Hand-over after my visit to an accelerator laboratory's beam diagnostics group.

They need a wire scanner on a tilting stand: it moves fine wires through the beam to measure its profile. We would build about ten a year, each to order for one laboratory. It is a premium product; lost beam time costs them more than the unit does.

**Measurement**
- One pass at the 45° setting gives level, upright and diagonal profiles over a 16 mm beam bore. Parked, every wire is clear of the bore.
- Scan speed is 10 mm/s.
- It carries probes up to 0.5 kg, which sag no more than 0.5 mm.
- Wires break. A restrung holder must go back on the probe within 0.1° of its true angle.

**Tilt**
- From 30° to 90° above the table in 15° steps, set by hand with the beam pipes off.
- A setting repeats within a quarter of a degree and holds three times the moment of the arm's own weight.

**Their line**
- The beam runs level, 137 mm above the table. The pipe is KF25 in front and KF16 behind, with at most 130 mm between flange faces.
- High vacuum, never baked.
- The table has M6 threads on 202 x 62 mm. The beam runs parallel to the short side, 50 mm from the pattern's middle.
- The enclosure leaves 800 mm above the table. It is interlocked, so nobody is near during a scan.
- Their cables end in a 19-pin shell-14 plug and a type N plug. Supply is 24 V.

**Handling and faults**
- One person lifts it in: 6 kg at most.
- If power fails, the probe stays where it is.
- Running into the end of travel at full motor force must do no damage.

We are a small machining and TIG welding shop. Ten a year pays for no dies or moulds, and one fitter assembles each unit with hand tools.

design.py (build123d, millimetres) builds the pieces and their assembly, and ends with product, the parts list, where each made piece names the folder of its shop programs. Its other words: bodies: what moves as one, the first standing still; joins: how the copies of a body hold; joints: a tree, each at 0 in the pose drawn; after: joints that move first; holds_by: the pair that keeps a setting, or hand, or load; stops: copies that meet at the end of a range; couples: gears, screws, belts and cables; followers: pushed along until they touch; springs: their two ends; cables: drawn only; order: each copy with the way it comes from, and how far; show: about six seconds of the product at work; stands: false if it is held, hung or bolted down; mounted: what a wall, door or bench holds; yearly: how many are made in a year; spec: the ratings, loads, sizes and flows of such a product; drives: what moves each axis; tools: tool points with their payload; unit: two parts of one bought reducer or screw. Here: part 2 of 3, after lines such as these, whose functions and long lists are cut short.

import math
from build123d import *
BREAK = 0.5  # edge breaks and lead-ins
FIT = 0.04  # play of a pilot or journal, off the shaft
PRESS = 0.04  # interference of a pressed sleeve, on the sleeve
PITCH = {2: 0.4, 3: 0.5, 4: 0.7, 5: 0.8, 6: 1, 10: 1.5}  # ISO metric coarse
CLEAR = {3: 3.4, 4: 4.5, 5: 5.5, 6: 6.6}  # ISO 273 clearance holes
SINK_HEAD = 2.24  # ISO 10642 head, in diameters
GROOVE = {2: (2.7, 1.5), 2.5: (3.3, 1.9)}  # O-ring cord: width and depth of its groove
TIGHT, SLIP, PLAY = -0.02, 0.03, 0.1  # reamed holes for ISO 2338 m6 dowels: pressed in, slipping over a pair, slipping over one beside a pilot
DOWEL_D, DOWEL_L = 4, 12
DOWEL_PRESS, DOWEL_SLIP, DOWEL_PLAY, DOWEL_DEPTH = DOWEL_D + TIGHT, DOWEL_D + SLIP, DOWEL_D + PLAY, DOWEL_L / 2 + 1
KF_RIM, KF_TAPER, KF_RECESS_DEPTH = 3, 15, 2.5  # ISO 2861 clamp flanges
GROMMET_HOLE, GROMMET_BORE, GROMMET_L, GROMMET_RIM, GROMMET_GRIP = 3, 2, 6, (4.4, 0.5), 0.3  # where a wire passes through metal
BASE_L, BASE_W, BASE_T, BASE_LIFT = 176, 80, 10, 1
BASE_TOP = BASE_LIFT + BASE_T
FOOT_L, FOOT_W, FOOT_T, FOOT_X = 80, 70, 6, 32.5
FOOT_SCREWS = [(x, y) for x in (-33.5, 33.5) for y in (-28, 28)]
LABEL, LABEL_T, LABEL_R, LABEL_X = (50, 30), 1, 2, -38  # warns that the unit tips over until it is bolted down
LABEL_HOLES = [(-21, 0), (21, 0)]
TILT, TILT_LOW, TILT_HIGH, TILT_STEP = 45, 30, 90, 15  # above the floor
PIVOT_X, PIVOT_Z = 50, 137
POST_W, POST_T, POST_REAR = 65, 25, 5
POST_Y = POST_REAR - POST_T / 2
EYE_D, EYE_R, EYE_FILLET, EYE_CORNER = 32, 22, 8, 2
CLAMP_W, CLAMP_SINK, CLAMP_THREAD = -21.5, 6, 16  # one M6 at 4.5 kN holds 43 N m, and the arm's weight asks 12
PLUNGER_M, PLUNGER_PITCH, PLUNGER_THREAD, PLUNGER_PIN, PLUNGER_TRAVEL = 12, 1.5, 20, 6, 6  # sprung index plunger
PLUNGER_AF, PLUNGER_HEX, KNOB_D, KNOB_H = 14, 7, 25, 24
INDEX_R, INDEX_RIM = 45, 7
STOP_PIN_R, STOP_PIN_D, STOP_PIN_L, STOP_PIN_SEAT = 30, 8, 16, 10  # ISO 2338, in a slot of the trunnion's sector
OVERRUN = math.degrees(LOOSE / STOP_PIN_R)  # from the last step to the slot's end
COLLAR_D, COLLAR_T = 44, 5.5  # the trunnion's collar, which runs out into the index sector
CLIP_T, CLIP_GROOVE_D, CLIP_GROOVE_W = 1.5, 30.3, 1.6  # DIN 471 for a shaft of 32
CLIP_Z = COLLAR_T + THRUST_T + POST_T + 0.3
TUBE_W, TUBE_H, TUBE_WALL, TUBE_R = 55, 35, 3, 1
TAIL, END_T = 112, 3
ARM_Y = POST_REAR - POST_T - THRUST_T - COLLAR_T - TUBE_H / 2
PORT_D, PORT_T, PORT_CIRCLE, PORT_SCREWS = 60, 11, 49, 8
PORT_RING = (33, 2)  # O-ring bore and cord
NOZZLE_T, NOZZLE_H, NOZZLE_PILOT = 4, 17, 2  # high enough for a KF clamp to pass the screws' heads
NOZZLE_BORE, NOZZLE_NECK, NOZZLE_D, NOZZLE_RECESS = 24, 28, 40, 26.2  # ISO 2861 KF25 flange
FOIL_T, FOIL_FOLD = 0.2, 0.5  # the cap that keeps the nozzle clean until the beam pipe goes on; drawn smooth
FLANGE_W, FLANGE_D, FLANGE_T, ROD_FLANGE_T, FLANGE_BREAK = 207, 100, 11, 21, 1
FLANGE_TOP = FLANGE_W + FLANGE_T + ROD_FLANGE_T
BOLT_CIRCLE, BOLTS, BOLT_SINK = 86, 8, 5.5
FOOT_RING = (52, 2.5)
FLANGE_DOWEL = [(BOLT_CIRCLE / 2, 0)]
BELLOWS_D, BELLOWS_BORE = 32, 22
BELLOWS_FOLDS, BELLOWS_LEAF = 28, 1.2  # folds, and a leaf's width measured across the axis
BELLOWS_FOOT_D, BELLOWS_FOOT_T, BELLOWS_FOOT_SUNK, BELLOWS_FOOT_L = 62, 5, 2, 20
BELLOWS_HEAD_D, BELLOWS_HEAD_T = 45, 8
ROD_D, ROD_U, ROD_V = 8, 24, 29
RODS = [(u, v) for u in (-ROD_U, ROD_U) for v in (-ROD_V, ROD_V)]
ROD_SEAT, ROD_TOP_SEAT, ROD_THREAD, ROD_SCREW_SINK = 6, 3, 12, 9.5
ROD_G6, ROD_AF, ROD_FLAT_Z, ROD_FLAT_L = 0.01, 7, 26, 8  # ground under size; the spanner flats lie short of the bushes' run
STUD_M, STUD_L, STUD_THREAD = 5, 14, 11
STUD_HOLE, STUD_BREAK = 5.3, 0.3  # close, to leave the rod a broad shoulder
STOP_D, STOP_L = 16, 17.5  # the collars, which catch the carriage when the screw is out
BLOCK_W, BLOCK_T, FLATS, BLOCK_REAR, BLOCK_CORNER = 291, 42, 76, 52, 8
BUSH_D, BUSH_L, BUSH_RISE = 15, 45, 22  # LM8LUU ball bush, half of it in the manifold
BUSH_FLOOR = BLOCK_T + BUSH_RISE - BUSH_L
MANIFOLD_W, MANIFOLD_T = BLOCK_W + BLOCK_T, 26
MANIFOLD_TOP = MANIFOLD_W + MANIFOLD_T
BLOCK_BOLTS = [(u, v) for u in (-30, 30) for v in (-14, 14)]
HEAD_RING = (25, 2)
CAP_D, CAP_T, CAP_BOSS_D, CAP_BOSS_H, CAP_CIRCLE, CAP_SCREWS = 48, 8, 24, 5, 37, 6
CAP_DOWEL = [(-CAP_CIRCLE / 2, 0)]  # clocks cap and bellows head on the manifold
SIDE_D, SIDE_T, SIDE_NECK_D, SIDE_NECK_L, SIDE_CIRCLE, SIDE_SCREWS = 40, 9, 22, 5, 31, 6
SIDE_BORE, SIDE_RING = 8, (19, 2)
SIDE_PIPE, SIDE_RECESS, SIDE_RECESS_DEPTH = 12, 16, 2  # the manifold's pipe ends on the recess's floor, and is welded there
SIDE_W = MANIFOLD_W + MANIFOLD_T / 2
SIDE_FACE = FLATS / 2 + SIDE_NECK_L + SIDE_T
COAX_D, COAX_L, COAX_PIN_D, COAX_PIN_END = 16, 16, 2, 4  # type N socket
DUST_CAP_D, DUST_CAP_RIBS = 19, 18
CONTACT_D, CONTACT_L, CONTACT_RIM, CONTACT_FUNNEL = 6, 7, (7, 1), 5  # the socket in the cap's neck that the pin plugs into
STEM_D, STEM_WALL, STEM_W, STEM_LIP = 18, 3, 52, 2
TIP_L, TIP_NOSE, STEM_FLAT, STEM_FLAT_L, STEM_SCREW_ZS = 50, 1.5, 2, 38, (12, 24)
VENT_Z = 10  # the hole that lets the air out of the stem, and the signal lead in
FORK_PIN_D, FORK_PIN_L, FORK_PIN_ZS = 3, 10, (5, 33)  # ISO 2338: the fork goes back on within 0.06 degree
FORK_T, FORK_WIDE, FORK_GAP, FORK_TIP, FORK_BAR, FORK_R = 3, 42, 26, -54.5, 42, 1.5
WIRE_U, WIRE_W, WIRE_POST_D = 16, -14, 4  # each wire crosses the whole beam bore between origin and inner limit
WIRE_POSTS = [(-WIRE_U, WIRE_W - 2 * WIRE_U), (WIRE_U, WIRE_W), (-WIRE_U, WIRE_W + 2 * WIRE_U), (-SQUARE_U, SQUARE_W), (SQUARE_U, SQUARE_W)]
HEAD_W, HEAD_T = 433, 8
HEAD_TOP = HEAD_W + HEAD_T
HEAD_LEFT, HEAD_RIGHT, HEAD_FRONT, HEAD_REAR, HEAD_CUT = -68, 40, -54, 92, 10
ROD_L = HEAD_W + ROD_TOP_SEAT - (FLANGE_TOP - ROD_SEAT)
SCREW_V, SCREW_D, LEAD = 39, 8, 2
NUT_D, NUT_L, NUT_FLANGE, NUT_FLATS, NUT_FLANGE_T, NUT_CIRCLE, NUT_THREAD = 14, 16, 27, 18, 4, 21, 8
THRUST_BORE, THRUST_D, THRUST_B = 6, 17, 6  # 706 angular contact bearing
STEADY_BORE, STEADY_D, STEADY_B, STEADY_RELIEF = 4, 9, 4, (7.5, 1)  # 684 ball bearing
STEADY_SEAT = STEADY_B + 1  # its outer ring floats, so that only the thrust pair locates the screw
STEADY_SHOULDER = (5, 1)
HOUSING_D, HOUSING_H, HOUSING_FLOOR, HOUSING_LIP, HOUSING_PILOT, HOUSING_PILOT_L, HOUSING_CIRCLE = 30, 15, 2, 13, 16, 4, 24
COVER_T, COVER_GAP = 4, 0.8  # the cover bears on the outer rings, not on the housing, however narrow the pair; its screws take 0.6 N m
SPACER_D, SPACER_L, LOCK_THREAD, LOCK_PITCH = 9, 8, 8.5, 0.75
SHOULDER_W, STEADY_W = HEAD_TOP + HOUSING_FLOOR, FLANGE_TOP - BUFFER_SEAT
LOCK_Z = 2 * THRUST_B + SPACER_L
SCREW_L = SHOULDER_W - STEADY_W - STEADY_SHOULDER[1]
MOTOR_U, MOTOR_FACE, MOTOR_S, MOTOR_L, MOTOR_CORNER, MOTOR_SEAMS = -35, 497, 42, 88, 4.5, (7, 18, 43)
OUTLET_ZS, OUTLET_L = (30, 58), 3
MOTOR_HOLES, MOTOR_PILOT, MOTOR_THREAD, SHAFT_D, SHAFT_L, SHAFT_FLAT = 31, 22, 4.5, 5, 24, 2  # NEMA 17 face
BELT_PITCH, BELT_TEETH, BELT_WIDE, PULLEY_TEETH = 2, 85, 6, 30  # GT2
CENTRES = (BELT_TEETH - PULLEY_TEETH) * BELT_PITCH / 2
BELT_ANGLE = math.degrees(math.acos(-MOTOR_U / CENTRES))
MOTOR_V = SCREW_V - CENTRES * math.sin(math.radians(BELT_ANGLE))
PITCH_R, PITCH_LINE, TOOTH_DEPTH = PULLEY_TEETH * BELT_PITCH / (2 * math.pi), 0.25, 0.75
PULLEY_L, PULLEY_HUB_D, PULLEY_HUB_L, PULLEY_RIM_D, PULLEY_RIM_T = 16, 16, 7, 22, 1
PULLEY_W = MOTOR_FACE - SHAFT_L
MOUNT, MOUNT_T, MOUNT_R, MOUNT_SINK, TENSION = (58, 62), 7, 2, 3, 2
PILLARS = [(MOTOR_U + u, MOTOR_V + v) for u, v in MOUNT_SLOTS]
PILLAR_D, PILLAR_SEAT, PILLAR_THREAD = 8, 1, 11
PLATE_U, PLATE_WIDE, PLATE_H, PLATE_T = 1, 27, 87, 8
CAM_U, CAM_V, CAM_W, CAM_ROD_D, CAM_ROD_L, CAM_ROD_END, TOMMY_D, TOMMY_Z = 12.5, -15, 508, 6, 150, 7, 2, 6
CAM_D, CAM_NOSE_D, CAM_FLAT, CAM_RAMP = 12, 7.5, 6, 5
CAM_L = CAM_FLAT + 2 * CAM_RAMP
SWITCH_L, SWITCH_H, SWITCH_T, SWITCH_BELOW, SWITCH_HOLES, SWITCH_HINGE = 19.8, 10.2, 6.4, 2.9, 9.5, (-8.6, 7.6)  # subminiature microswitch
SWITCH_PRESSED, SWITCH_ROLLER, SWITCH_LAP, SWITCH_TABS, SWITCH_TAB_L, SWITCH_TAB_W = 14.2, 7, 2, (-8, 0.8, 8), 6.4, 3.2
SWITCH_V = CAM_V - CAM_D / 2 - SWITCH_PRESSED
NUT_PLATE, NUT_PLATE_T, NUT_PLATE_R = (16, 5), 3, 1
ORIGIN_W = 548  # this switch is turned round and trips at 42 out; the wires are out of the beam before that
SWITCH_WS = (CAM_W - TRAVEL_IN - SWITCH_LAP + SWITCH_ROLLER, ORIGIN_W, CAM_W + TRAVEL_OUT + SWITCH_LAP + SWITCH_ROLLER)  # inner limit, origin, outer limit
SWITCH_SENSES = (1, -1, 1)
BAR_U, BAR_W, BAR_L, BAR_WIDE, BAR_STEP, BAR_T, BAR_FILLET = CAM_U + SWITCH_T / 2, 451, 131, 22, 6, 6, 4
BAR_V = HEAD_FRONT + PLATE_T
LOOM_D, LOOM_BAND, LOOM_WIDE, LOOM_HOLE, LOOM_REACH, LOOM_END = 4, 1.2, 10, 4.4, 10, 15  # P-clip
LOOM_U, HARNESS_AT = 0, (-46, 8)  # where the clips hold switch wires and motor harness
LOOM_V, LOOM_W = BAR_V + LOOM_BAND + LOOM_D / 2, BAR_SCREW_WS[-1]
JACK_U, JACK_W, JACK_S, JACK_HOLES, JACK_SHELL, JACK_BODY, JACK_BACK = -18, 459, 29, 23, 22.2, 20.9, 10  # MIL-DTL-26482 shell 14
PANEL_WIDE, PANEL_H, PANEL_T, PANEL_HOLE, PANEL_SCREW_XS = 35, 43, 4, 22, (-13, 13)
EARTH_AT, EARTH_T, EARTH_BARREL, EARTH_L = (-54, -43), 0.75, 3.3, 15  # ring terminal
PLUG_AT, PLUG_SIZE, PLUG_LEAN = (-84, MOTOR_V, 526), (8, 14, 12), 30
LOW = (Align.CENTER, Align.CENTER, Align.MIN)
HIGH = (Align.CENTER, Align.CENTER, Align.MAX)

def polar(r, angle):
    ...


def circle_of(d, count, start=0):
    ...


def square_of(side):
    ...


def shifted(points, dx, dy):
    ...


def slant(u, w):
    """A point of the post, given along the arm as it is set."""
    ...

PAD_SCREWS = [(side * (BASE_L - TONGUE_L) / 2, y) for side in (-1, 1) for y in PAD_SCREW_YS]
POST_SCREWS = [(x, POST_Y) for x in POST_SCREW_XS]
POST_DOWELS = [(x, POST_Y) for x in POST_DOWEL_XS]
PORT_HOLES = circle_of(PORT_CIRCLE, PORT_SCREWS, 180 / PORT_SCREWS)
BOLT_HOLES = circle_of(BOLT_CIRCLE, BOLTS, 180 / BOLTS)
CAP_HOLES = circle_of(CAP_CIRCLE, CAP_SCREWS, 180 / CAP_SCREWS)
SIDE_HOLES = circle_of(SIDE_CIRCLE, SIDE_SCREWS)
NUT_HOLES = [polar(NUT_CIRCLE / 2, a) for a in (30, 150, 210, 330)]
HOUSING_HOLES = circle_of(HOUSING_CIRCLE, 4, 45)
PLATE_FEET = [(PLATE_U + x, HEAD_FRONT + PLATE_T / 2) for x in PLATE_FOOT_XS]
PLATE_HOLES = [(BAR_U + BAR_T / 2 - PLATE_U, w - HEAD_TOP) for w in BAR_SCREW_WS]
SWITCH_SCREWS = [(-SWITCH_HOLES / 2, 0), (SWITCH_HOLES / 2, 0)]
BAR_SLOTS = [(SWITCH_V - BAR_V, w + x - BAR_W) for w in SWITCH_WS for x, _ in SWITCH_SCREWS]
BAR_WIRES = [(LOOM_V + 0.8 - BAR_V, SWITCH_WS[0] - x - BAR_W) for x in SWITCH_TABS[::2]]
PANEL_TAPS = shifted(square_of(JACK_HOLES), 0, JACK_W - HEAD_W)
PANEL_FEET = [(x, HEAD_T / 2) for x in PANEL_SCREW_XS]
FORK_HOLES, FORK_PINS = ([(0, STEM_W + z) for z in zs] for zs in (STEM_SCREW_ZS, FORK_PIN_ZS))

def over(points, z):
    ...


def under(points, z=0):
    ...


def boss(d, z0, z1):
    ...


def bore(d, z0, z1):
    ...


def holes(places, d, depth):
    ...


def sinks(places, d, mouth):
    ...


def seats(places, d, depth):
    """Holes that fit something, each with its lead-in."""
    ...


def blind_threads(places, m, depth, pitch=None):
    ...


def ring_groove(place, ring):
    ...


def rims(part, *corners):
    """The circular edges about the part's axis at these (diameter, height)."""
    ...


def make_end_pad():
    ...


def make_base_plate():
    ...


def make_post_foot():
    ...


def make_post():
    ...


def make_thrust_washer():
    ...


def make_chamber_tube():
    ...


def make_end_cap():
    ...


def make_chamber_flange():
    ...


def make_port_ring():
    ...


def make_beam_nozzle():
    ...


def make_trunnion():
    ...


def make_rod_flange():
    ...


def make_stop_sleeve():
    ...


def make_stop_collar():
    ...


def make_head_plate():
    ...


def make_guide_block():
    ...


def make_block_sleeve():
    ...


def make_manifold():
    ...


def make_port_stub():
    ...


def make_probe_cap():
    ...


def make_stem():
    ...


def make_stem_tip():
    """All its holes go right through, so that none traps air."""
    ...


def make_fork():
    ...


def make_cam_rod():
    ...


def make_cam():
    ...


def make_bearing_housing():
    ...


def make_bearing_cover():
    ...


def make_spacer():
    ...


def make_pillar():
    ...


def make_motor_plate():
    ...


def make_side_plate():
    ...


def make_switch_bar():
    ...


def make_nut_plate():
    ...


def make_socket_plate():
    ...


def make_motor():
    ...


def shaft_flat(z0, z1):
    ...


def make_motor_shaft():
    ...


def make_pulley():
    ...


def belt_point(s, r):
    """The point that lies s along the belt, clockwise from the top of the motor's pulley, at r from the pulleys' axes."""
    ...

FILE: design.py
def make_belt():
    land, tip = PITCH_R - PITCH_LINE + 0.01, PITCH_R - PITCH_LINE - TOOTH_DEPTH + 0.05
    tooth = ((-0.55, land), (-0.35, tip), (0.35, tip), (0.55, land))
    with BuildPart() as belt:
        with BuildSketch():
            with Locations((CENTRES / 2, 0)):
                SlotCenterToCenter(CENTRES, 2 * PITCH_R + 0.8)
            Polygon(*reversed([belt_point((k + 0.5) * BELT_PITCH + s, r) for k in range(BELT_TEETH) for s, r in tooth]), align=None, mode=Mode.SUBTRACT)
        extrude(amount=BELT_WIDE / 2, both=True)
    return belt.part


def make_ball_screw():
    top, locked, foot = PULLEY_W + PULLEY_L - SHOULDER_W, LOCK_Z + LOCK_THREAD, STEADY_W - SHOULDER_W
    journal = STEADY_BORE + 0.005  # ground to k5
    with BuildPart() as screw:
        boss(SCREW_D, -SCREW_L, 0)  # the ball track is drawn plain, at its major diameter
        boss(THRUST_BORE, 0, locked)
        boss(SHAFT_D - 0.01, locked, top)
        boss(STEADY_SHOULDER[0], foot, -SCREW_L)
        boss(journal, foot - STEADY_SEAT, foot)
        chamfer(rims(screw, (SHAFT_D - 0.01, top), (THRUST_BORE, locked), (SCREW_D, -SCREW_L), (journal, foot - STEADY_SEAT)), 0.4)
        shaft_flat(top - PULLEY_L, top)
    return screw.part


def make_ball_nut():
    with BuildPart() as nut:
        with BuildSketch():
            Circle(NUT_FLANGE / 2)
            Rectangle(NUT_FLANGE, NUT_FLATS, mode=Mode.INTERSECT)
        extrude(amount=NUT_FLANGE_T)
        boss(NUT_D - FIT / 2, NUT_FLANGE_T - NUT_L, 0)
        chamfer(rims(nut, (NUT_D - FIT / 2, NUT_FLANGE_T - NUT_L)), BREAK)
        bore(SCREW_D, -NUT_L, NUT_L)
        holes(under(NUT_HOLES), CLEAR[3], NUT_FLANGE_T)
    return nut.part


def make_sleeve(inside, outside, length):
    """A washer or a bearing's ring."""
    with BuildPart() as sleeve:
        boss(outside, 0, length)
        bore(inside, 0, length)
    return sleeve.part


def make_guide_rod():
    with BuildPart() as rod:
        boss(ROD_D - ROD_G6, 0, ROD_L)
        boss(STUD_M, ROD_L, ROD_L + STUD_L)
        chamfer(rims(rod, (ROD_D - ROD_G6, 0), (STUD_M, ROD_L + STUD_L)), BREAK)
        chamfer(rims(rod, (ROD_D - ROD_G6, ROD_L)), STUD_BREAK)
        blind_threads(under([(0, 0)]), 4, ROD_THREAD)
        with Locations(*[(side * (ROD_AF + ROD_D) / 2, 0, ROD_FLAT_Z) for side in (-1, 1)]):
            Box(ROD_D, ROD_D, ROD_FLAT_L, align=LOW, mode=Mode.SUBTRACT)
    return rod.part


def make_ball_bush():
    with BuildPart() as bush:
        boss(BUSH_D, 0, BUSH_L)
        chamfer(bush.edges().filter_by(GeomType.CIRCLE), 0.3)
        for z in (5, BUSH_L - 6.1):  # grooves for retaining rings
            bore(BUSH_D, z, z + 1.1)
            boss(14.3, z, z + 1.1)
        bore(ROD_D + FIT, 0, BUSH_L)
    return bush.part


def make_bellows():
    length = MANIFOLD_W - BELLOWS_HEAD_T - (FLANGE_W + FLANGE_T - BELLOWS_FOOT_SUNK + BELLOWS_FOOT_L)
    inside = [((BELLOWS_D / 2 - BELLOWS_LEAF) if k % 2 else BELLOWS_BORE / 2, k * length / BELLOWS_FOLDS / 2) for k in range(2 * BELLOWS_FOLDS + 1)]
    with BuildPart() as bellows:
        with BuildSketch(Plane.XZ):
            Polygon(*((r + BELLOWS_LEAF, z) for r, z in inside), *reversed(inside), align=None)
        revolve(axis=Axis.Z)
    return bellows.part


def make_bellows_foot():
    with BuildPart() as foot:
        boss(BELLOWS_FOOT_D - FIT, 0, BELLOWS_FOOT_T)
        chamfer(foot.edges().filter_by(GeomType.CIRCLE), BREAK)
        boss(BELLOWS_BORE + 4, BELLOWS_FOOT_T, BELLOWS_FOOT_L)
        bore(BELLOWS_BORE, 0, BELLOWS_FOOT_L)
    return foot.part


def make_bellows_head():
    with BuildPart() as head:
        boss(BELLOWS_HEAD_D, 0, BELLOWS_HEAD_T)
        chamfer(head.edges().filter_by(GeomType.CIRCLE), BREAK)
        ring_groove((0, 0, BELLOWS_HEAD_T), HEAD_RING)  # faces up, so that the seal lies in view until the manifold comes down on it
        bore(BELLOWS_BORE, 0, BELLOWS_HEAD_T)
        holes(under(CAP_HOLES), 4, BELLOWS_HEAD_T)
        seats(over(CAP_DOWEL, BELLOWS_HEAD_T), DOWEL_PLAY, BELLOWS_HEAD_T)
    return head.part


def make_feedthrough():
    pilot, tip = (SIDE_RECESS - FIT, -SIDE_RECESS_DEPTH + BREAK), COAX_PIN_END - SIDE_FACE
    with BuildPart() as feedthrough:
        boss(SIDE_D, 0, SIDE_T)
        boss(*pilot, 0)
        boss(COAX_D, SIDE_T, SIDE_T + COAX_L)
        chamfer(rims(feedthrough, (SIDE_D, 0), (SIDE_D, SIDE_T), (COAX_D, SIDE_T + COAX_L), pilot), BREAK)
        bore(8, SIDE_T + 6, SIDE_T + COAX_L)
        boss(COAX_PIN_D, tip, SIDE_T + COAX_L - 1)  # the centre conductor, sealed in ceramic
        chamfer(rims(feedthrough, (COAX_PIN_D, tip)), BREAK)
        holes(under(SIDE_HOLES), CLEAR[4], SIDE_T)
    return feedthrough.part


def make_signal_socket():
    with BuildPart() as contact:
        boss(CONTACT_D + PRESS, -CONTACT_L, 0)
        boss(CONTACT_RIM[0], 0, CONTACT_RIM[1])
        chamfer(rims(contact, (CONTACT_D + PRESS, -CONTACT_L)), BREAK)
        bore(COAX_PIN_D, 1 - CONTACT_L, CONTACT_RIM[1])  # bush and sprung contact are drawn as one
        sinks(over([(0, 0)], CONTACT_RIM[1]), COAX_PIN_D, CONTACT_FUNNEL)
    return contact.part


def make_dust_cap():
    with BuildPart() as cap:
        boss(DUST_CAP_D, 2 - COAX_L, 2)
        fillet(rims(cap, (DUST_CAP_D, 2)), 1.5)
        with Locations(*circle_of(DUST_CAP_D, DUST_CAP_RIBS, 180 / DUST_CAP_RIBS)):
            boss(1, -COAX_L / 2, 0)  # ribs for the fingers
        bore(COAX_D - 0.4, 2 - COAX_L, 0)
    return cap.part


def make_foil_cap():
    fold = -KF_RIM - FOIL_FOLD * math.tan(math.radians(KF_TAPER))
    with BuildPart() as cap:
        boss(NOZZLE_D + 2 * FOIL_T, fold - FOIL_T, FOIL_T)
        bore(NOZZLE_D, fold, 0)
        bore(NOZZLE_D - 2 * FOIL_FOLD, fold - FOIL_T, 0)  # its edge is turned in behind the flange
    return cap.part


def make_tipping_label():
    with BuildPart() as label:
        with BuildSketch():
            RectangleRounded(*LABEL, LABEL_R)
        extrude(amount=LABEL_T)
        holes(under(LABEL_HOLES), CLEAR[3], LABEL_T)
    return label.part


def make_grommet():
    with BuildPart() as grommet:
        boss(GROMMET_HOLE + GROMMET_GRIP, -GROMMET_L, 0)
        boss(GROMMET_RIM[0], 0, GROMMET_RIM[1])
        chamfer(rims(grommet, (GROMMET_HOLE + GROMMET_GRIP, -GROMMET_L)), GROMMET_GRIP)
        bore(GROMMET_BORE, -GROMMET_L, GROMMET_RIM[1])
    return grommet.part


def make_plunger_body():
    with BuildPart() as body:
        boss(PLUNGER_M, -PLUNGER_THREAD, 0)
        chamfer(rims(body, (PLUNGER_M, -PLUNGER_THREAD)), 0.6 * PLUNGER_PITCH)
        with BuildSketch():
            RegularPolygon(PLUNGER_AF / 2, 6, major_radius=False)
        extrude(amount=PLUNGER_HEX)
        bore(PLUNGER_PIN + FIT, -PLUNGER_THREAD, PLUNGER_HEX)
    return body.part


def make_plunger_pin():
    pin, tip, low, r = PLUNGER_PIN - SLIP, -PLUNGER_THREAD - PLUNGER_TRAVEL, PLUNGER_HEX + 0.3, KNOB_D / 2
    with BuildPart() as plunger:
        boss(pin, tip, low)
        chamfer(rims(plunger, (pin, tip)), BREAK)
        with BuildSketch(Plane.XZ):  # the knob
            with BuildLine():
                neck = Spline((0.62 * r, low), (0.94 * r, low + 0.55 * KNOB_H), tangents=((-0.1, 1), (1, 0.9)))
                rim = ThreePointArc(neck @ 1, (r, low + 0.65 * KNOB_H), (0.93 * r, low + 0.76 * KNOB_H))
                crown = Spline(rim @ 1, (0, low + KNOB_H), tangents=((-0.6, 0.5), (-1, 0)))
                Polyline(crown @ 1, (0, low), neck @ 0)
            make_face()
        revolve(axis=Axis.Z)
    return plunger.part


def make_wire_post():
    with BuildPart() as post:
        boss(2, -FORK_T, 0)
        boss(WIRE_POST_D, 0, STEM_FLAT + 2)
    return post.part


def make_switch_case():
    top = SWITCH_H - SWITCH_BELOW
    with BuildPart() as case:
        with Locations((0, top - SWITCH_H / 2)):
            Box(SWITCH_L, SWITCH_H, SWITCH_T, align=LOW)
        chamfer(case.edges().filter_by(Axis.Z), 0.4)
        holes(under(SWITCH_SCREWS), 2.35, SWITCH_T)
        with Locations((-2.5, top - 1.4, SWITCH_T / 2)):
            Box(2.9, 2.8, 2.1, mode=Mode.SUBTRACT)  # the plunger's guide
        with Locations((*SWITCH_HINGE, SWITCH_T / 2)):
            Cylinder(0.65, 3.8, mode=Mode.SUBTRACT)  # seat of the lever's hinge
    return case.part


def make_switch_lever():
    with BuildPart() as lever:
        with Locations(Location((*SWITCH_HINGE, SWITCH_T / 2), (0, 0, 12.5))):
            Cylinder(0.6, 3.6)  # rolled end, the hinge
            with Locations((8, 0)):
                Box(16, 0.3, 3.6)
            with Locations((16, 2, 1.65), (16, 2, -1.65)):
                Box(2, 4.3, 0.3)  # ears
            with Locations((16, 3.4)):
                Cylinder(2.4, 3)  # roller
        with Locations(Location((-2.5, 7.6, SWITCH_T / 2), (90, 0, 0))):
            Cylinder(1, 2.5)  # the plunger, which follows the lever
    return lever.part


def make_switch_tabs():
    with BuildPart() as tabs:
        with Locations(*[(x, -SWITCH_BELOW - SWITCH_TAB_L / 2, SWITCH_T / 2) for x in SWITCH_TABS]):
            Box(0.5, SWITCH_TAB_L, SWITCH_TAB_W)
    return tabs.part


def make_receptacle():
    with BuildPart() as jack:
        with BuildSketch():
            RectangleRounded(JACK_S, JACK_S, 3)
        extrude(amount=2)
        boss(JACK_SHELL, 2, 15)
        boss(JACK_BODY, -JACK_BACK, 0)
        bore(JACK_SHELL - 3, 7, 15)
        chamfer(rims(jack, (JACK_SHELL, 15)), BREAK)
        with Locations((0, 0), *circle_of(6.6, 6), *circle_of(13, 12)):
            boss(1, 7, 13)  # pins
        with Locations((0, JACK_SHELL / 2 - 2, 7)):
            Box(2.5, 2, 8, align=LOW)  # key
        holes(under(square_of(JACK_HOLES)), 3.2, 2)
    return jack.part


def make_motor_plug():
    with BuildPart() as plug:
        Box(*PLUG_SIZE)
        chamfer(plug.edges(), 0.8)
        with Locations((-PLUG_SIZE[0] / 2, 0)):
            Box(3, 4, 9)  # latch and key
    return plug.part


def make_wire_clip():
    r = LOOM_D / 2 + LOOM_BAND
    with BuildPart() as clip:
        with BuildSketch(Plane.XZ):
            with Locations((0, r)):
                Circle(r)
            Rectangle(LOOM_END, 2 * LOOM_BAND, align=Align.MIN)  # both legs, screwed shut
            with Locations((0, r)):
                Circle(LOOM_D / 2, mode=Mode.SUBTRACT)
        extrude(amount=LOOM_WIDE / 2, both=True)
        fillet(clip.edges().filter_by(Axis.Z).group_by(Axis.X)[-1], 0.4 * LOOM_WIDE)
        holes(under([(LOOM_REACH, 0)]), LOOM_HOLE, r)
    return clip.part


def make_earth_lug():
    with BuildPart() as lug:
        boss(5.7, 0, EARTH_T)
        Box(6, 2.8, EARTH_T, align=(Align.MIN, Align.CENTER, Align.MIN))
        with Locations(Location((EARTH_L, 0, EARTH_BARREL / 2), (0, 90, 0))):
            Cylinder(EARTH_BARREL / 2, 10.8, align=HIGH)
            Cylinder(2.15, 10, align=HIGH)  # the barrel's sleeve
        bore(3.2, 0, EARTH_T)
    return lug.part


# Standard parts

CAP_HEAD = {2: (3.8, 1.5), 3: (5.5, 2.5), 4: (7, 3), 5: (8.5, 4), 6: (10, 5)}  # ISO 4762: head and key
BUTTON_HEAD = {3: (5.7, 1.65, 2), 4: (7.6, 2.2, 2.5), 5: (9.5, 2.75, 3)}  # ISO 7380: head, height and key
NUT_SIZE = {5: (8, 4.7), 6: (10, 5.2)}  # flats and height
NUT_COLLAR = {6: (9.4, 8, 1.8)}  # ISO 10511: foot, top and height of the collar with the nylon ring
WASHER_SIZE = {2: (2.2, 5, 0.3), 3: (3.2, 7, 0.5), 4: (4.3, 9, 0.8), 5: (5.3, 10, 1)}  # ISO 7089
SPRING_WASHER = (3.1, 6.2, 0.8)  # DIN 127 B, pressed flat


def shank(m, length):
    with BuildPart() as part:
        boss(m, -length, 0)
        chamfer(rims(part, (m, -length)), 0.12 * m)
    return part.part


def socket(key, z, depth):
    with BuildSketch(Plane.XY.offset(z)) as hexagon:
        RegularPolygon(key / 2, 6, major_radius=False)
    extrude(hexagon.sketch, -depth, mode=Mode.SUBTRACT)


def make_cap_screw(m, length):
    head, key = CAP_HEAD[m]
    with BuildPart() as screw:
        boss(head, 0, m)
        chamfer(rims(screw, (head, m)), 0.1 * m)
        add(shank(m, length))
        socket(key, m, 0.55 * m)
    return screw.part


def make_button_screw(m, length):
    head, high, key = BUTTON_HEAD[m]
    with BuildPart() as screw:
        with BuildSketch(Plane.XZ):
            with BuildLine():
                Polyline((0.65 * key, high), (0, high), (0, 0), (head / 2, 0), (head / 2, 0.15 * high))
                RadiusArc((head / 2, 0.15 * high), (0.65 * key, high), -0.7 * head)
            make_face()
        revolve(axis=Axis.Z)
        add(shank(m, length))
        socket(key, high, 0.6 * high)
    return screw.part


def make_sunk_screw(m, length):
    with BuildPart() as screw:
        Cone(m / 2, SINK_HEAD * m / 2, (SINK_HEAD - 1) * m / 2, align=HIGH)
        add(shank(m, length))
        socket(CAP_HEAD[m - 1][1], 0, 0.45 * m)
    return screw.part


def make_set_screw(m, length):
    with BuildPart() as screw:
        add(shank(m, length))
        socket(m / 2, 0, 0.4 * length)
    return screw.part


def make_nut(m, locking=False):
    flats, high = NUT_SIZE[m]
    with BuildPart() as nut:
        boss(1.16 * flats, 0, high)
        chamfer(nut.edges().filter_by(GeomType.CIRCLE), 0.07 * flats)
        with BuildSketch():
            RegularPolygon(flats / 2, 6, major_radius=False)
        extrude(amount=high, mode=Mode.INTERSECT)
        if locking:
            foot, top, rise = NUT_COLLAR[m]
            with Locations((0, 0, high)):
                Cone(foot / 2, top / 2, rise, align=LOW)
        bore(m, 0, 2 * high)
    return nut.part


def make_dowel(d, length):
    with BuildPart() as pin:
        boss(d, 0, length)
        chamfer(pin.edges().filter_by(GeomType.CIRCLE), 0.1 * d)
    return pin.part


def make_o_ring(inside, cord):
    with BuildPart() as ring:
        Torus((inside + cord) / 2, cord / 2)
    return ring.part


def make_circlip():
    inner = CLIP_GROOVE_D / 2
    with BuildPart() as clip:
        with BuildSketch():
            with Locations((0, 0.7)):
                Circle(inner + 2.9)  # off centre: the ring thins towards its lugs
            with Locations((0, -inner - 1.7)):
                RectangleRounded(14.7, 7, 1.5)
            Circle(inner, mode=Mode.SUBTRACT)
            Rectangle(4.7, 2 * inner, align=(Align.CENTER, Align.MAX), mode=Mode.SUBTRACT)
            with Locations((-4.85, -inner - 2.2), (4.85, -inner - 2.2)):
                Circle(1.25, mode=Mode.SUBTRACT)  # for the pliers
        extrude(amount=CLIP_T)
    return clip.part


# Places

ARM = Pos(PIVOT_X, ARM_Y, PIVOT_Z) * Rot(0, TILT - 90, 0)
FLIP, TO_FRONT, TO_REAR, TO_SIDE = Rot(180, 0, 0), Rot(90, 0, 0), Rot(-90, 0, 0), Rot(0, 90, 0)


def arm(u, v, w):
    return ARM * Pos(u, v, w)


def point(u, v, w):
    return list(arm(u, v, w).position)


def way(u, v, w):
    return list((arm(u, v, w).position - ARM.position).normalized())


def spread(place, points, z=0, turn=Pos()):
    return [place * Pos(x, y, z) * turn for x, y in points]


FOOT_PLACE = Pos(FOOT_X, 0, BASE_TOP)
POST_PLACE = Pos(PIVOT_X, POST_REAR, PIVOT_Z) * TO_FRONT
TRUNNION_PLACE = arm(0, TUBE_H / 2, 0) * TO_REAR
PORT_PLACE = arm(0, -TUBE_H / 2, 0) * TO_FRONT
POST_V = POST_REAR - POST_T - ARM_Y  # the post's front
PLUNGER_PLACE = arm(0, POST_V + PLUNGER_THREAD, INDEX_R) * TO_REAR
JOINT_W = FLANGE_W + FLANGE_T
BELLOWS_W = JOINT_W - BELLOWS_FOOT_SUNK
STOP_PLACES = [arm(ROD_U, -ROD_V, w) * Rot(0, 0, -45) for w in (FLANGE_TOP, HEAD_W - STOP_L)]
SIDE_PLACE = arm(SIDE_FACE, 0, SIDE_W) * TO_SIDE
FORK_PLACE = arm(0, STEM_FLAT + FORK_T, 0) * TO_FRONT
CAM_PLACE = arm(CAM_U, CAM_V, CAM_W) * Rot(0, 0, 45)
SCREW_PLACE = arm(0, SCREW_V, 0)
MOTOR_PLACE = arm(MOTOR_U, MOTOR_V, 0)
MOTOR_TURN, SCREW_TURN = Rot(0, 0, BELT_ANGLE + 180), Rot(0, 0, BELT_ANGLE + 180 / PULLEY_TEETH)  # the pulleys' grooves meet the belt's teeth
PULLEY_PLACES = [MOTOR_PLACE * Pos(0, 0, PULLEY_W) * MOTOR_TURN, SCREW_PLACE * Pos(0, 0, PULLEY_W) * SCREW_TURN]
PLATE_PLACE = arm(PLATE_U, BAR_V, HEAD_TOP) * TO_FRONT
BAR_PLACE = arm(BAR_U, BAR_V, BAR_W) * Plane.YZ.location
SWITCH_PLACES = [arm(CAM_U - sense * SWITCH_T / 2, SWITCH_V, w) * Rot(0, 90 * sense, 0) for w, sense in zip(SWITCH_WS, SWITCH_SENSES)]
CLIP_PLACES = [arm(LOOM_U, BAR_V, LOOM_W) * TO_REAR, arm(*HARNESS_AT, HEAD_TOP)]
EARTH_W = HEAD_TOP + WASHER_SIZE[3][2]
PANEL_PLACE = arm(JACK_U, HEAD_FRONT, HEAD_W) * TO_FRONT
PLUG_PLACE = arm(*PLUG_AT) * Rot(0, PLUG_LEAN, 0)

if __name__ == "__main__":
    end_pad, guide_rod, stop_collar, pillar = make_end_pad(), make_guide_rod(), make_stop_collar(), make_pillar()
    ball_bush, pulley, wire_post, dowel = make_ball_bush(), make_pulley(), make_wire_post(), make_dowel(DOWEL_D, DOWEL_L)
    switch_case, switch_lever, switch_tabs = make_switch_case(), make_switch_lever(), make_switch_tabs()
    thrust_inner, thrust_outer = make_sleeve(THRUST_BORE, 9.6, THRUST_B), make_sleeve(9.7, THRUST_D, THRUST_B)
    washer_4, washer_5, nut_5 = make_sleeve(*WASHER_SIZE[4]), make_sleeve(*WASHER_SIZE[5]), make_nut(5)
    thrust_ws, sunk = (SHOULDER_W, SHOULDER_W + THRUST_B), GROOVE[2][1] / 2

    def many(piece, places):
        return [place * piece for place in places]

    assembly = Compound(children=[
        *many(end_pad, [Rot(0, 0, turn) * Pos(BASE_L / 2, 0, 0) for turn in (0, 180)]),  # End pad
        Pos(0, 0, BASE_LIFT) * make_base_plate(),  # Base plate-1
        *many(make_button_screw(4, 10), over(PAD_SCREWS, BASE_TOP)),  # Pad screw
        Pos(LABEL_X, 0, BASE_TOP) * make_tipping_label(),  # Tipping label-1
        *many(make_button_screw(3, 6), over(shifted(LABEL_HOLES, LABEL_X, 0), BASE_TOP + LABEL_T)),  # Label screw
        FOOT_PLACE * make_post_foot(),  # Post foot-1
        *many(make_button_screw(5, 16), spread(FOOT_PLACE, FOOT_SCREWS, FOOT_T)),  # Foot screw
        POST_PLACE * make_post(),  # Post-1
        *many(make_sunk_screw(6, 20), spread(FOOT_PLACE, POST_SCREWS, 0, FLIP)),  # Post screw
        *many(dowel, spread(FOOT_PLACE, POST_DOWELS)),  # Post dowel
        arm(EYE_R - CLAMP_SINK, POST_Y - ARM_Y, CLAMP_W) * TO_SIDE * make_cap_screw(6, 30),  # Clamp screw-1
        arm(0, POST_V + STOP_PIN_SEAT, STOP_PIN_R) * TO_FRONT * make_dowel(STOP_PIN_D, STOP_PIN_L),  # Stop pin-1
        PLUNGER_PLACE * make_plunger_body(),  # Index plunger-1
        PLUNGER_PLACE * make_plunger_pin(),  # Index pin-1
        ARM * make_chamber_tube(),  # Chamber tube-1
        arm(0, 0, -TAIL) * make_end_cap(),  # End cap-1
        arm(0, 0, FLANGE_W) * make_chamber_flange(),  # Chamber flange-1
        PORT_PLACE * make_port_ring(),  # Port ring-1
        PORT_PLACE * Pos(0, 0, PORT_T - sunk) * make_o_ring(*PORT_RING),  # Nozzle seal-1
        PORT_PLACE * Pos(0, 0, PORT_T) * make_beam_nozzle(),  # Beam nozzle-1
        *many(make_cap_screw(4, 10), spread(PORT_PLACE, PORT_HOLES, PORT_T + NOZZLE_T)),  # Nozzle screw
        PORT_PLACE * Pos(0, 0, PORT_T + NOZZLE_H) * make_foil_cap(),  # Foil cap-1
        TRUNNION_PLACE * make_trunnion(),  # Trunnion-1
        TRUNNION_PLACE * Pos(0, 0, COLLAR_T) * make_thrust_washer(),  # Thrust washer-1
        TRUNNION_PLACE * Pos(0, 0, CLIP_Z + (CLIP_GROOVE_W - CLIP_T) / 2) * make_circlip(),  # Circlip-1
        arm(0, 0, BELLOWS_W - GROOVE[FOOT_RING[1]][1] / 2) * make_o_ring(*FOOT_RING),  # Flange seal-1
        arm(*FLANGE_DOWEL[0], JOINT_W - DOWEL_L / 2) * dowel,  # Flange dowel-1
        arm(0, 0, JOINT_W) * make_rod_flange(),  # Rod flange-1
        *many(make_cap_screw(5, 35), spread(ARM, BOLT_HOLES, FLANGE_W + BOLT_SINK, FLIP)),  # Flange bolt
        *many(washer_5, spread(ARM, BOLT_HOLES, FLANGE_TOP)),  # Flange washer
        *many(nut_5, spread(ARM, BOLT_HOLES, FLANGE_TOP + WASHER_SIZE[5][2])),  # Flange nut
        *many(guide_rod, spread(ARM, RODS, FLANGE_TOP - ROD_SEAT)),  # Guide rod
        *many(make_cap_screw(4, 16), spread(ARM, RODS, JOINT_W + ROD_SCREW_SINK, FLIP)),  # Rod screw
        *many(stop_collar, STOP_PLACES),  # Stop collar
        *many(make_set_screw(4, 4), [place * Pos(STOP_D / 2, 0, STOP_L / 2) * TO_SIDE for place in STOP_PLACES]),  # Collar screw
        SCREW_PLACE * Pos(0, 0, FLANGE_TOP) * make_stop_sleeve(),  # Stop sleeve-1
        arm(0, 0, BELLOWS_W) * make_bellows_foot(),  # Bellows foot-1
        arm(0, 0, BELLOWS_W + BELLOWS_FOOT_L) * make_bellows(),  # Bellows-1
        arm(0, 0, MANIFOLD_W - BELLOWS_HEAD_T) * make_bellows_head(),  # Bellows head-1
        arm(0, 0, BLOCK_W) * make_guide_block(),  # Guide block-1
        *many(ball_bush, spread(ARM, RODS, BLOCK_W + BUSH_FLOOR)),  # Ball bush
        arm(0, 0, MANIFOLD_W) * make_manifold(),  # Manifold-1
        *many(make_block_sleeve(), spread(ARM, BLOCK_BOLTS, BLOCK_W)),  # Block sleeve
        *many(washer_5, spread(ARM, BLOCK_BOLTS, MANIFOLD_TOP)),  # Block washer
        *many(make_cap_screw(5, 40), spread(ARM, BLOCK_BOLTS, MANIFOLD_TOP + WASHER_SIZE[5][2])),  # Block bolt
        *many(make_o_ring(*HEAD_RING), [arm(0, 0, w - sunk) for w in (MANIFOLD_W, MANIFOLD_TOP)]),  # Manifold seal
        *many(dowel, [arm(*CAP_DOWEL[0], w - DOWEL_L / 2) for w in (MANIFOLD_W, MANIFOLD_TOP)]),  # Manifold dowel
        SIDE_PLACE * Pos(0, 0, -SIDE_T) * make_port_stub(),  # Port stub-1
        SIDE_PLACE * Pos(0, 0, -sunk) * make_o_ring(*SIDE_RING),  # Port seal-1
        SIDE_PLACE * make_feedthrough(),  # Feedthrough-1
        *many(make_cap_screw(4, 16), spread(SIDE_PLACE, SIDE_HOLES, SIDE_T)),  # Feedthrough screw
        SIDE_PLACE * Pos(0, 0, SIDE_T + COAX_L) * make_dust_cap(),  # Dust cap-1
        arm(0, 0, MANIFOLD_TOP) * make_probe_cap(),  # Probe cap-1
        *many(make_cap_screw(4, 40), spread(ARM, CAP_HOLES, MANIFOLD_TOP + CAP_T)),  # Probe screw
        arm(STEM_D / 2, 0, SIDE_W) * TO_SIDE * make_signal_socket(),  # Signal socket-1
        arm(0, 0, STEM_W + TIP_L) * make_stem(),  # Stem-1
        arm(0, 0, STEM_W) * make_stem_tip(),  # Stem tip-1
        *many(make_dowel(FORK_PIN_D, FORK_PIN_L), spread(FORK_PLACE, FORK_PINS)),  # Fork dowel

        FORK_PLACE * make_fork(),  # Fork-1
        *many(make_cap_screw(3, 10), spread(FORK_PLACE, FORK_HOLES, 0, FLIP)),  # Fork screw
        *many(wire_post, spread(FORK_PLACE, WIRE_POSTS, FORK_T)),  # Wire post
        arm(CAM_U, CAM_V, MANIFOLD_TOP + CAP_T) * make_cam_rod(),  # Cam rod-1
        CAM_PLACE * Pos(0, 0, -CAM_L / 2) * make_cam(),  # Cam-1
        CAM_PLACE * Pos(CAM_ROD_D / 2 + 3, 0, 0) * TO_SIDE * make_set_screw(3, 3),  # Cam screw-1
        SCREW_PLACE * Pos(0, 0, SHOULDER_W) * SCREW_TURN * make_ball_screw(),  # Ball screw-1
        SCREW_PLACE * Pos(0, 0, MANIFOLD_TOP) * make_ball_nut(),  # Ball nut-1
        *many(make_cap_screw(3, 10), spread(SCREW_PLACE, NUT_HOLES, MANIFOLD_TOP + NUT_FLANGE_T)),  # Nut screw
        SCREW_PLACE * Pos(0, 0, STEADY_W - STEADY_B) * make_sleeve(STEADY_BORE, 5.6, STEADY_B),  # Steady bearing inner-1
        SCREW_PLACE * Pos(0, 0, STEADY_W - STEADY_B) * make_sleeve(5.7, STEADY_D, STEADY_B),  # Steady bearing outer-1
        arm(0, 0, HEAD_W) * make_head_plate(),  # Head plate-1
        *many(washer_5, spread(ARM, RODS, HEAD_TOP)),  # Rod washer
        *many(nut_5, spread(ARM, RODS, HEAD_TOP + WASHER_SIZE[5][2])),  # Rod nut
        SCREW_PLACE * Pos(0, 0, HEAD_TOP) * make_bearing_housing(),  # Bearing housing-1
        *many(thrust_inner, [SCREW_PLACE * Pos(0, 0, w) for w in thrust_ws]),  # Thrust bearing inner
        *many(thrust_outer, [SCREW_PLACE * Pos(0, 0, w) for w in thrust_ws]),  # Thrust bearing outer
        SCREW_PLACE * Pos(0, 0, HEAD_TOP + HOUSING_H + COVER_GAP) * make_bearing_cover(),  # Bearing cover-1
        *many(make_cap_screw(3, 25), spread(SCREW_PLACE, HOUSING_HOLES, HEAD_TOP + HOUSING_H + COVER_GAP + COVER_T)),  # Housing screw
        SCREW_PLACE * Pos(0, 0, SHOULDER_W + 2 * THRUST_B) * make_spacer(),  # Spacer-1
        SCREW_PLACE * Pos(0, 0, SHOULDER_W + LOCK_Z) * make_nut(6, locking=True),  # Lock nut-1
        *many(pillar, spread(ARM, PILLARS, HEAD_TOP - PILLAR_SEAT)),  # Pillar
        *many(make_sunk_screw(4, 16), spread(ARM, PILLARS, HEAD_W, FLIP)),  # Pillar screw
        MOTOR_PLACE * Pos(0, 0, MOTOR_FACE - MOUNT_T) * make_motor_plate(),  # Motor plate-1
        *many(washer_4, spread(ARM, PILLARS, MOTOR_FACE)),  # Tension washer
        *many(make_cap_screw(4, 16), spread(ARM, PILLARS, MOTOR_FACE + WASHER_SIZE[4][2])),  # Tension screw
        MOTOR_PLACE * Pos(0, 0, MOTOR_FACE) * make_motor(),  # Motor-1
        MOTOR_PLACE * Pos(0, 0, MOTOR_FACE) * MOTOR_TURN * make_motor_shaft(),  # Motor shaft-1
        *many(make_cap_screw(3, 8), spread(MOTOR_PLACE, square_of(MOTOR_HOLES), MOTOR_FACE - MOUNT_T + MOUNT_SINK, FLIP)),  # Motor screw
        *many(pulley, PULLEY_PLACES),  # Pulley
        *many(make_set_screw(3, 5), [place * Rot(0, 0, turn) * Pos(tip + 5, 0, PULLEY_HUB_L / 2) * TO_SIDE for place in PULLEY_PLACES for turn, tip in ((0, SHAFT_FLAT), (90, SHAFT_D / 2))]),  # Pulley screw
        MOTOR_PLACE * Pos(0, 0, PULLEY_W + (PULLEY_HUB_L + PULLEY_L) / 2) * Rot(0, 0, BELT_ANGLE) * make_belt(),  # Belt-1
        PLATE_PLACE * make_side_plate(),  # Side plate-1
        *many(make_button_screw(4, 14), spread(ARM, PLATE_FEET, HEAD_W, FLIP)),  # Plate screw
        BAR_PLACE * make_switch_bar(),  # Switch bar-1
        *many(make_button_screw(3, 14), spread(PLATE_PLACE, PLATE_HOLES, PLATE_T)),  # Bar screw
        *many(make_wire_clip(), CLIP_PLACES),  # Wire clip
        *many(washer_4, [place * Pos(LOOM_REACH, 0, 2 * LOOM_BAND) for place in CLIP_PLACES]),  # Clip washer
        *many(make_button_screw(4, 10), [place * Pos(LOOM_REACH, 0, 2 * LOOM_BAND + WASHER_SIZE[4][2]) for place in CLIP_PLACES]),  # Clip screw
        *many(switch_case, SWITCH_PLACES),  # Switch
        *many(switch_lever, SWITCH_PLACES),  # Switch lever
        *many(switch_tabs, SWITCH_PLACES),  # Switch tabs
        *many(make_nut_plate(), [arm(BAR_U - SWITCH_T - NUT_PLATE_T, SWITCH_V, w) * TO_SIDE for w in SWITCH_WS]),  # Nut plate
        *many(make_sleeve(*WASHER_SIZE[2]), spread(BAR_PLACE, BAR_SLOTS, BAR_T)),  # Switch washer
        *many(make_cap_screw(2, 16), spread(BAR_PLACE, BAR_SLOTS, BAR_T + WASHER_SIZE[2][2])),  # Switch screw
        *many(make_grommet(), [*spread(BAR_PLACE, BAR_WIRES, BAR_T), arm(STEM_D / 2, 0, STEM_W + TIP_L + VENT_Z) * TO_SIDE]),  # Grommet
        PANEL_PLACE * make_socket_plate(),  # Socket plate-1
        *many(make_button_screw(3, 10), spread(PANEL_PLACE, PANEL_FEET, PANEL_T)),  # Panel screw
        PANEL_PLACE * Pos(0, JACK_W - HEAD_W, PANEL_T) * make_receptacle(),  # Receptacle-1
        *many(make_button_screw(3, 6), spread(PANEL_PLACE, PANEL_TAPS, PANEL_T + 2)),  # Receptacle screw
        arm(*EARTH_AT, HEAD_TOP) * make_sleeve(*WASHER_SIZE[3]),  # Earth washer-1
        arm(*EARTH_AT, EARTH_W) * make_earth_lug(),  # Earth lug-1
        arm(*EARTH_AT, EARTH_W + EARTH_T) * make_sleeve(*SPRING_WASHER),  # Spring washer-1
        arm(*EARTH_AT, EARTH_W + EARTH_T + SPRING_WASHER[2]) * make_button_screw(3, 8),  # Earth screw-1
        PLUG_PLACE * make_motor_plug(),  # Motor plug-1
    ])


def made(folder, material="aluminium 6061-T6", finish="polished aluminium", **more):
    return {"folder": folder, "material": material, "finish": finish, **more}


def unit(name, material, finish, grams, **more):
    return {"bought": name, "material": material, "finish": finish, "grams": grams, **more}


def standard(name):
    return {"bought": name, "finish": "stainless steel"}


def seal(ring):
    return {"bought": f"ORING {ring[0]}x{ring[1]}", "material": "rubber FKM", "finish": "black rubber"}


def thread(male, m, start, end, pitch=None):
    return {"male": male, "d": m, "pitch": pitch or PITCH[m], "from": list(start), "to": list(end)}


def copies(name, count, first=1):
    return [f"{name}-{k}" for k in range(first, first + count)]


def put(names, source, travel):
    return {"put": [names] if isinstance(names, str) else names, "from": source, "travel": travel}


def group(name, first, *steps):
    return {"group": name, "steps": [{"put": [first] if isinstance(first, str) else first}, *steps]}


def round_flange(name, rise):
    """Each copy comes in from the side and then goes along its bolt hole."""
    return [{"put": [f"{name}-{k}"], "path": [[rise * a for a in way(0, 0, 1)], [FLANGE_D * a for a in way(u, v, 0)]]} for k, (u, v) in enumerate(BOLT_HOLES, 1)]


def lead(d, finish, *stations, body="arm"):
    return {"d": d, "finish": finish, "through": [[body, point(*at), way(*heading)] for at, heading in stations]}


UP, DOWN = [0, 0, 1], [0, 0, -1]
OUT, IN, SIDE, FRONT, REAR = way(0, 0, 1), way(0, 0, -1), way(1, 0, 0), way(0, -1, 0), way(0, 1, 0)
MOTOR_NAME = "stepping motor 42 x 88, 0.3 N m, 24 V 1.5 A, with encoder and power-off brake of 0.15 N m"
SCREW_NAME = "ball screw and nut 8 x 2, thread 206 long, 1.3 kN, ends machined to drawing"
BELLOWS_NAME = "edge-welded vacuum bellows 32 x 22 with flanges, stroke 90, 0.4 N/mm"
THRUST_NAME = "angular contact ball bearing 706, 6 x 17 x 6, matched back to back, light preload"
SWITCH_NAME = "subminiature microswitch with lever, roller, 20 x 10, 5 A, solder"
PLUNGER_NAME = "index plunger M12x1.5, pin 6, travel 6, no rest position"
TILT_RANGE = (TILT_LOW - TILT - OVERRUN, TILT_HIGH - TILT + OVERRUN)
LEVERS = ("inner limit", "origin", "outer limit")


def pulley_way(k, turn):
    return list((PULLEY_PLACES[k] * Rot(0, 0, turn)).x_axis.direction)


def switch_point(k, x, y):
    return list((SWITCH_PLACES[k] * Pos(x, y, SWITCH_T / 2)).position)


ALONG, BACK, ACROSS, OUTWARD, FORWARD = (0, 0, 1), (0, 0, -1), (1, 0, 0), (-1, 0, 0), (0, -1, 0)
OUTLET_U = MOTOR_U - MOTOR_S / 2 - OUTLET_L
JACK_REAR = HEAD_FRONT - PANEL_T + JACK_BACK
HOME = ORIGIN_W + SWITCH_ROLLER - CAM_W - CAM_FLAT / 2  # the cam's land has just reached the origin's roller


def motor_leads():
    """Motor and brake lead and encoder lead to the plug; the harness from there, round the rear pillar and through its clip, to the receptacle."""
    low, high = (MOTOR_FACE + z for z in OUTLET_ZS)
    dw, du = polar(-1, PLUG_LEAN)
    down, half = Vector(du, 0, dw), PLUG_SIZE[2] / 2
    top, foot, aside = Vector(PLUG_AT) - down * half, Vector(PLUG_AT) + down * half, Vector(0, 3, 0)
    (u, v), w = HARNESS_AT, HEAD_TOP + LOOM_BAND + LOOM_D / 2
    return [
        lead(3, "black rubber", ((OUTLET_U, MOTOR_V, high), OUTWARD), (top - aside - down * 19, down), (top - aside, down)),
        lead(2.5, "red plastic", ((OUTLET_U, MOTOR_V, low), OUTWARD), ((OUTLET_U - 7.5, MOTOR_V + 0.5, low + 4.5), (du, 0.15, -dw)), (top + aside, down)),
        lead(
            LOOM_D, "black rubber", (foot, down), ((-89, 9, 506), (0.4, 1, -0.35)), ((-68, 36, 488), (0.8, 0.6, -1)), ((u - 1, 36, 455), (0.3, -0.8, -1)),
            ((u, v + LOOM_WIDE / 2, w), FORWARD), ((u, v - LOOM_WIDE / 2, w), FORWARD), ((-34, -21, 454), (0.9, -1, 0.6)), ((JACK_U - 4, JACK_REAR, JACK_W + 2), FORWARD),
        ),
    ]


def switch_wire(k, tab, finish):
    """From a switch's tab to a pin of the receptacle: the inner limit's through the bar and in a loop round its end, the others through the clip."""
    common = tab == 0
    v, w = LOOM_V + (-0.8 if common and k else 0.8), SWITCH_WS[k] - SWITCH_SENSES[k] * SWITCH_TABS[tab]
    lane, pin_u, pin_w, turn_v = LOOM_U + 2.4 - 1.6 * k, JACK_U + 5.5 - 2 * k, JACK_W + (3 if common else -2), JACK_REAR + (5 if common else 8)
    if k:
        stations = [((CAM_U - SWITCH_TAB_W / 2, v, w), OUTWARD), *[((-4 if common else -1.5, v, w - 13), BACK)] * (k == 2)]
        stations += [((lane, v, LOOM_W + 6), BACK), ((lane, v, LOOM_W - 6), BACK), ((pin_u, turn_v, JACK_W + 22), BACK), ((pin_u, turn_v, pin_w + 5), BACK)]
    else:
        top, gap = BAR_U + BAR_T + GROMMET_RIM[1], BAR_W - (5 if common else 3)
        stations = [((CAM_U + SWITCH_TAB_W / 2, v, w), ACROSS), ((top, v, w), ACROSS), ((top + (11 if common else 8.5), v, (w + gap) / 2), BACK), ((top, v, gap), OUTWARD)]
        stations += [((-4, turn_v, gap), OUTWARD), ((pin_u + (1.5 if common else -0.5), turn_v, pin_w - 5), ALONG)]
    return lead(1.2, finish, *stations, ((pin_u, turn_v - 5, pin_w), FORWARD), *[((pin_u, JACK_REAR, pin_w), FORWARD)] * (not common))


def earth_wire():
    (u, v), w = EARTH_AT, JACK_W - 6.5
    return lead(1.6, "green plastic", ((u + EARTH_L, v, EARTH_W + EARTH_BARREL / 2), ACROSS), ((JACK_U - 8, v + 3, w - 4), (1, 0.1, 0.7)), ((JACK_U + 1, JACK_REAR, w), FORWARD))


def probe_wires():
    """Level, upright and slanted sense wires from post to post, and their lead, which runs inside the stem to the signal socket."""
    wires = []
    for a, b in zip(WIRE_POSTS, WIRE_POSTS[1:]):
        a, b = Vector(a[0], 0, a[1]), Vector(b[0], 0, b[1])
        step = (b - a).normalized() * WIRE_POST_D / 2
        wires.append(lead(0.2, "gold", (a + step, step), (b - step, step), body="carriage"))  # gold-plated tungsten of 0.05, drawn thicker
    (u, w), vent, contact = WIRE_POSTS[-1], STEM_W + TIP_L + VENT_Z, STEM_D / 2 - CONTACT_L
    stations = [
        ((u, 0, w + WIRE_POST_D / 2), ALONG), ((STEM_D / 2 + 1, 0, STEM_W + STEM_FLAT_L), ALONG), ((STEM_D / 2 + 4, 0, vent - 3), ALONG), ((STEM_D / 2 + 1, 0, vent), OUTWARD),
        ((STEM_D / 2 - GROMMET_L, 0, vent), OUTWARD), ((0, 0, vent + 3), ALONG), ((contact - 3, 0, SIDE_W - 3), ALONG), ((contact, 0, SIDE_W), ACROSS),
    ]
    return [*wires, lead(0.8, "amber plastic", *stations, body="carriage")]


product = {
    "name": "Wire scanner on a tilting stand",
    "yearly": 10,
    "pieces": {
        "End pad": made("end_pad"),
        "Base plate": made("base_plate"),
        "Post foot": made("post_foot"),
        "Post": made("post", finish="anodised aluminium", threads=[thread(False, PLUNGER_M, (*slant(0, INDEX_R), POST_T), (*slant(0, INDEX_R), POST_T - PLUNGER_THREAD), PLUNGER_PITCH)]),
        "Thrust washer": made("thrust_washer", "phosphor bronze", "bronze"),
        "Chamber tube": made("chamber_tube"),
        "End cap": made("end_cap"),
        "Chamber flange": made("chamber_flange"),
        "Port ring": made("port_ring"),
        "Beam nozzle": made("beam_nozzle"),
        "Trunnion": made("trunnion"),
        "Rod flange": made("rod_flange"),
        "Stop sleeve": made("stop_sleeve", finish="aluminium"),
        "Stop collar": made("stop_collar", "stainless steel 303", "stainless steel"),
        "Head plate": made("head_plate"),
        "Guide block": made("guide_block", "acetal (POM)", "white plastic"),
        "Block sleeve": made("block_sleeve", finish="aluminium"),
        "Manifold": made("manifold"),
        "Port stub": made("port_stub"),
        "Probe cap": made("probe_cap"),
        "Stem": made("stem", finish="aluminium"),
        "Stem tip": made("stem_tip", finish="aluminium"),
        "Fork": made("fork", "aluminium 5052-H32", "aluminium"),
        "Cam rod": made("cam_rod", "stainless steel 303", "stainless steel"),
        "Cam": made("cam", "brass C360", "brass"),
        "Bearing housing": made("bearing_housing"),
        "Bearing cover": made("bearing_cover"),
        "Spacer": made("spacer", "stainless steel 303", "stainless steel"),
        "Pillar": made("pillar"),
        "Motor plate": made("motor_plate"),
        "Side plate": made("side_plate", finish="aluminium"),
        "Switch bar": made("switch_bar", finish="aluminium"),
        "Nut plate": made("nut_plate", "aluminium 5052-H32", "aluminium"),
        "Socket plate": made("socket_plate", "aluminium 5052-H32", "aluminium"),
        "Motor": unit(MOTOR_NAME, "laminated steel", "black paint", 510, threads=[thread(False, 3, (x, y, 0), (x, y, MOTOR_THREAD)) for x, y in square_of(MOTOR_HOLES)]),
        "Motor shaft": unit(MOTOR_NAME, "stainless steel 303", "ground steel", 8),
        "Pulley": unit("timing pulley GT2, 30 teeth, 6 mm belt, bore 5", "aluminium 6061", "black anodised aluminium", 10,
                       threads=[thread(False, 3, (*polar(SHAFT_D / 2, a), PULLEY_HUB_L / 2), (*polar(PULLEY_HUB_D / 2, a), PULLEY_HUB_L / 2)) for a in (0, 90)]),
        "Belt": unit("timing belt round-tooth 2 mm, 6 wide, endless, 170 long, 85 teeth", "rubber", "black rubber", 1.3, flexible=True),
        "Ball screw": unit(SCREW_NAME, "bearing steel", "bright steel", 86,
                           threads=[thread(True, SCREW_D, (0, 0, 0), (0, 0, -SCREW_L), LEAD), thread(True, THRUST_BORE, (0, 0, LOCK_Z - 2), (0, 0, LOCK_Z + LOCK_THREAD), LOCK_PITCH)]),
        "Ball nut": unit(SCREW_NAME, "bearing steel", "grey steel", 19, threads=[thread(False, SCREW_D, (0, 0, NUT_FLANGE_T - NUT_L), (0, 0, NUT_FLANGE_T), LEAD)]),
        # Each bearing is drawn as two plain rings, without its balls
        "Thrust bearing inner": unit(THRUST_NAME, "bearing steel", "ground steel", 2),
        "Thrust bearing outer": unit(THRUST_NAME, "bearing steel", "ground steel", 4),
        "Steady bearing inner": {"bought": "BEARING 684"},
        "Steady bearing outer": {"bought": "BEARING 684"},
        "Guide rod": unit("linear shaft 8 g6 x 203, hardened and ground, one end tapped M4, the other with an M5 stud, spanner flats 7", "bearing steel", "bright steel", 80,
                          threads=[thread(False, 4, (0, 0, 0), (0, 0, ROD_THREAD)), thread(True, STUD_M, (0, 0, ROD_L + STUD_L - STUD_THREAD), (0, 0, ROD_L + STUD_L))]),
        "Index plunger": unit(PLUNGER_NAME, "steel", "zinc steel", 16, threads=[thread(True, PLUNGER_M, (0, 0, -1), (0, 0, -PLUNGER_THREAD), PLUNGER_PITCH)]),
        "Index pin": unit(PLUNGER_NAME, "steel pin, blackened, with a pa6 knob", "black plastic", 16),
        "Ball bush": unit("linear ball bush 8 x 15 x 45, long, 431 N", "bearing steel", "ground steel", 31),
        "Bellows foot": unit(BELLOWS_NAME, "stainless steel 316", "stainless steel", 123),
        "Bellows": unit(BELLOWS_NAME, "stainless steel 316", "dark grey steel", 30, flexible=True),
        "Bellows head": unit(BELLOWS_NAME, "stainless steel 316", "stainless steel", 69, threads=[thread(False, 4, (x, y, 0), (x, y, BELLOWS_HEAD_T)) for x, y in CAP_HOLES]),
        "Feedthrough": unit("coaxial vacuum feedthrough, type N, on a flange of 40, pin 2 x 48, 500 V", "stainless steel 304", "stainless steel", 97),
        "Signal socket": unit("press-in vacuum socket contact for a 2 mm pin, in a PEEK bush 6 x 7, crimp, 500 V", "PEEK", "beige plastic", 0.4),
        "Dust cap": unit("soft dust cap for a type N socket", "TPE", "white plastic", 1.5),
        "Foil cap": unit("aluminium foil cap for a KF25 flange, for transport", "aluminium 1050", "polished aluminium", 0.9, flexible=True),
        "Tipping label": unit("engraved label 50 x 30 x 1, two holes 3.4, text: TIPS OVER - lift in with the arm at 90 degrees, hold until all four table bolts are tight", "aluminium 5052-H32", "aluminium", 4),
        "Wire post": unit("ceramic standoff terminal 4 x 4, M2 stud", "alumina", "white ceramic", 0.3, threads=[thread(True, 2, (0, 0, 0), (0, 0, -FORK_T))]),
        "Switch": unit(SWITCH_NAME, "pbt", "black plastic", 1.3),
        "Switch lever": unit(SWITCH_NAME, "stainless steel 301", "stainless steel", 0.25),
        "Switch tabs": unit(SWITCH_NAME, "brass", "silver-plated", 0.28),
        "Receptacle": unit("circular connector, keyed panel receptacle, shell 14, 19 pins, 7.5 A", "aluminium", "black paint", 18),
        "Motor plug": unit("in-line connector pair, keyed, 12 pins, 3 A", "PA6", "white plastic", 2),
        "Grommet": unit("rubber sleeve grommet for a 3 mm hole, bore 2, 6 long", "rubber FKM", "black rubber", 0.07),
        "Wire clip": unit("nylon P-clip 4 mm, 10 wide, M4, black", "PA6", "black plastic", 0.55),
        "Earth lug": unit("crimp ring terminal M3, 0.5-1.5 mm2", "copper", "tin", 0.6),
        "Spring washer": unit("spring lock washer M3, DIN 127 B, 3.1 x 6.2 x 0.8", "stainless spring steel 301", "stainless steel", 0.11),
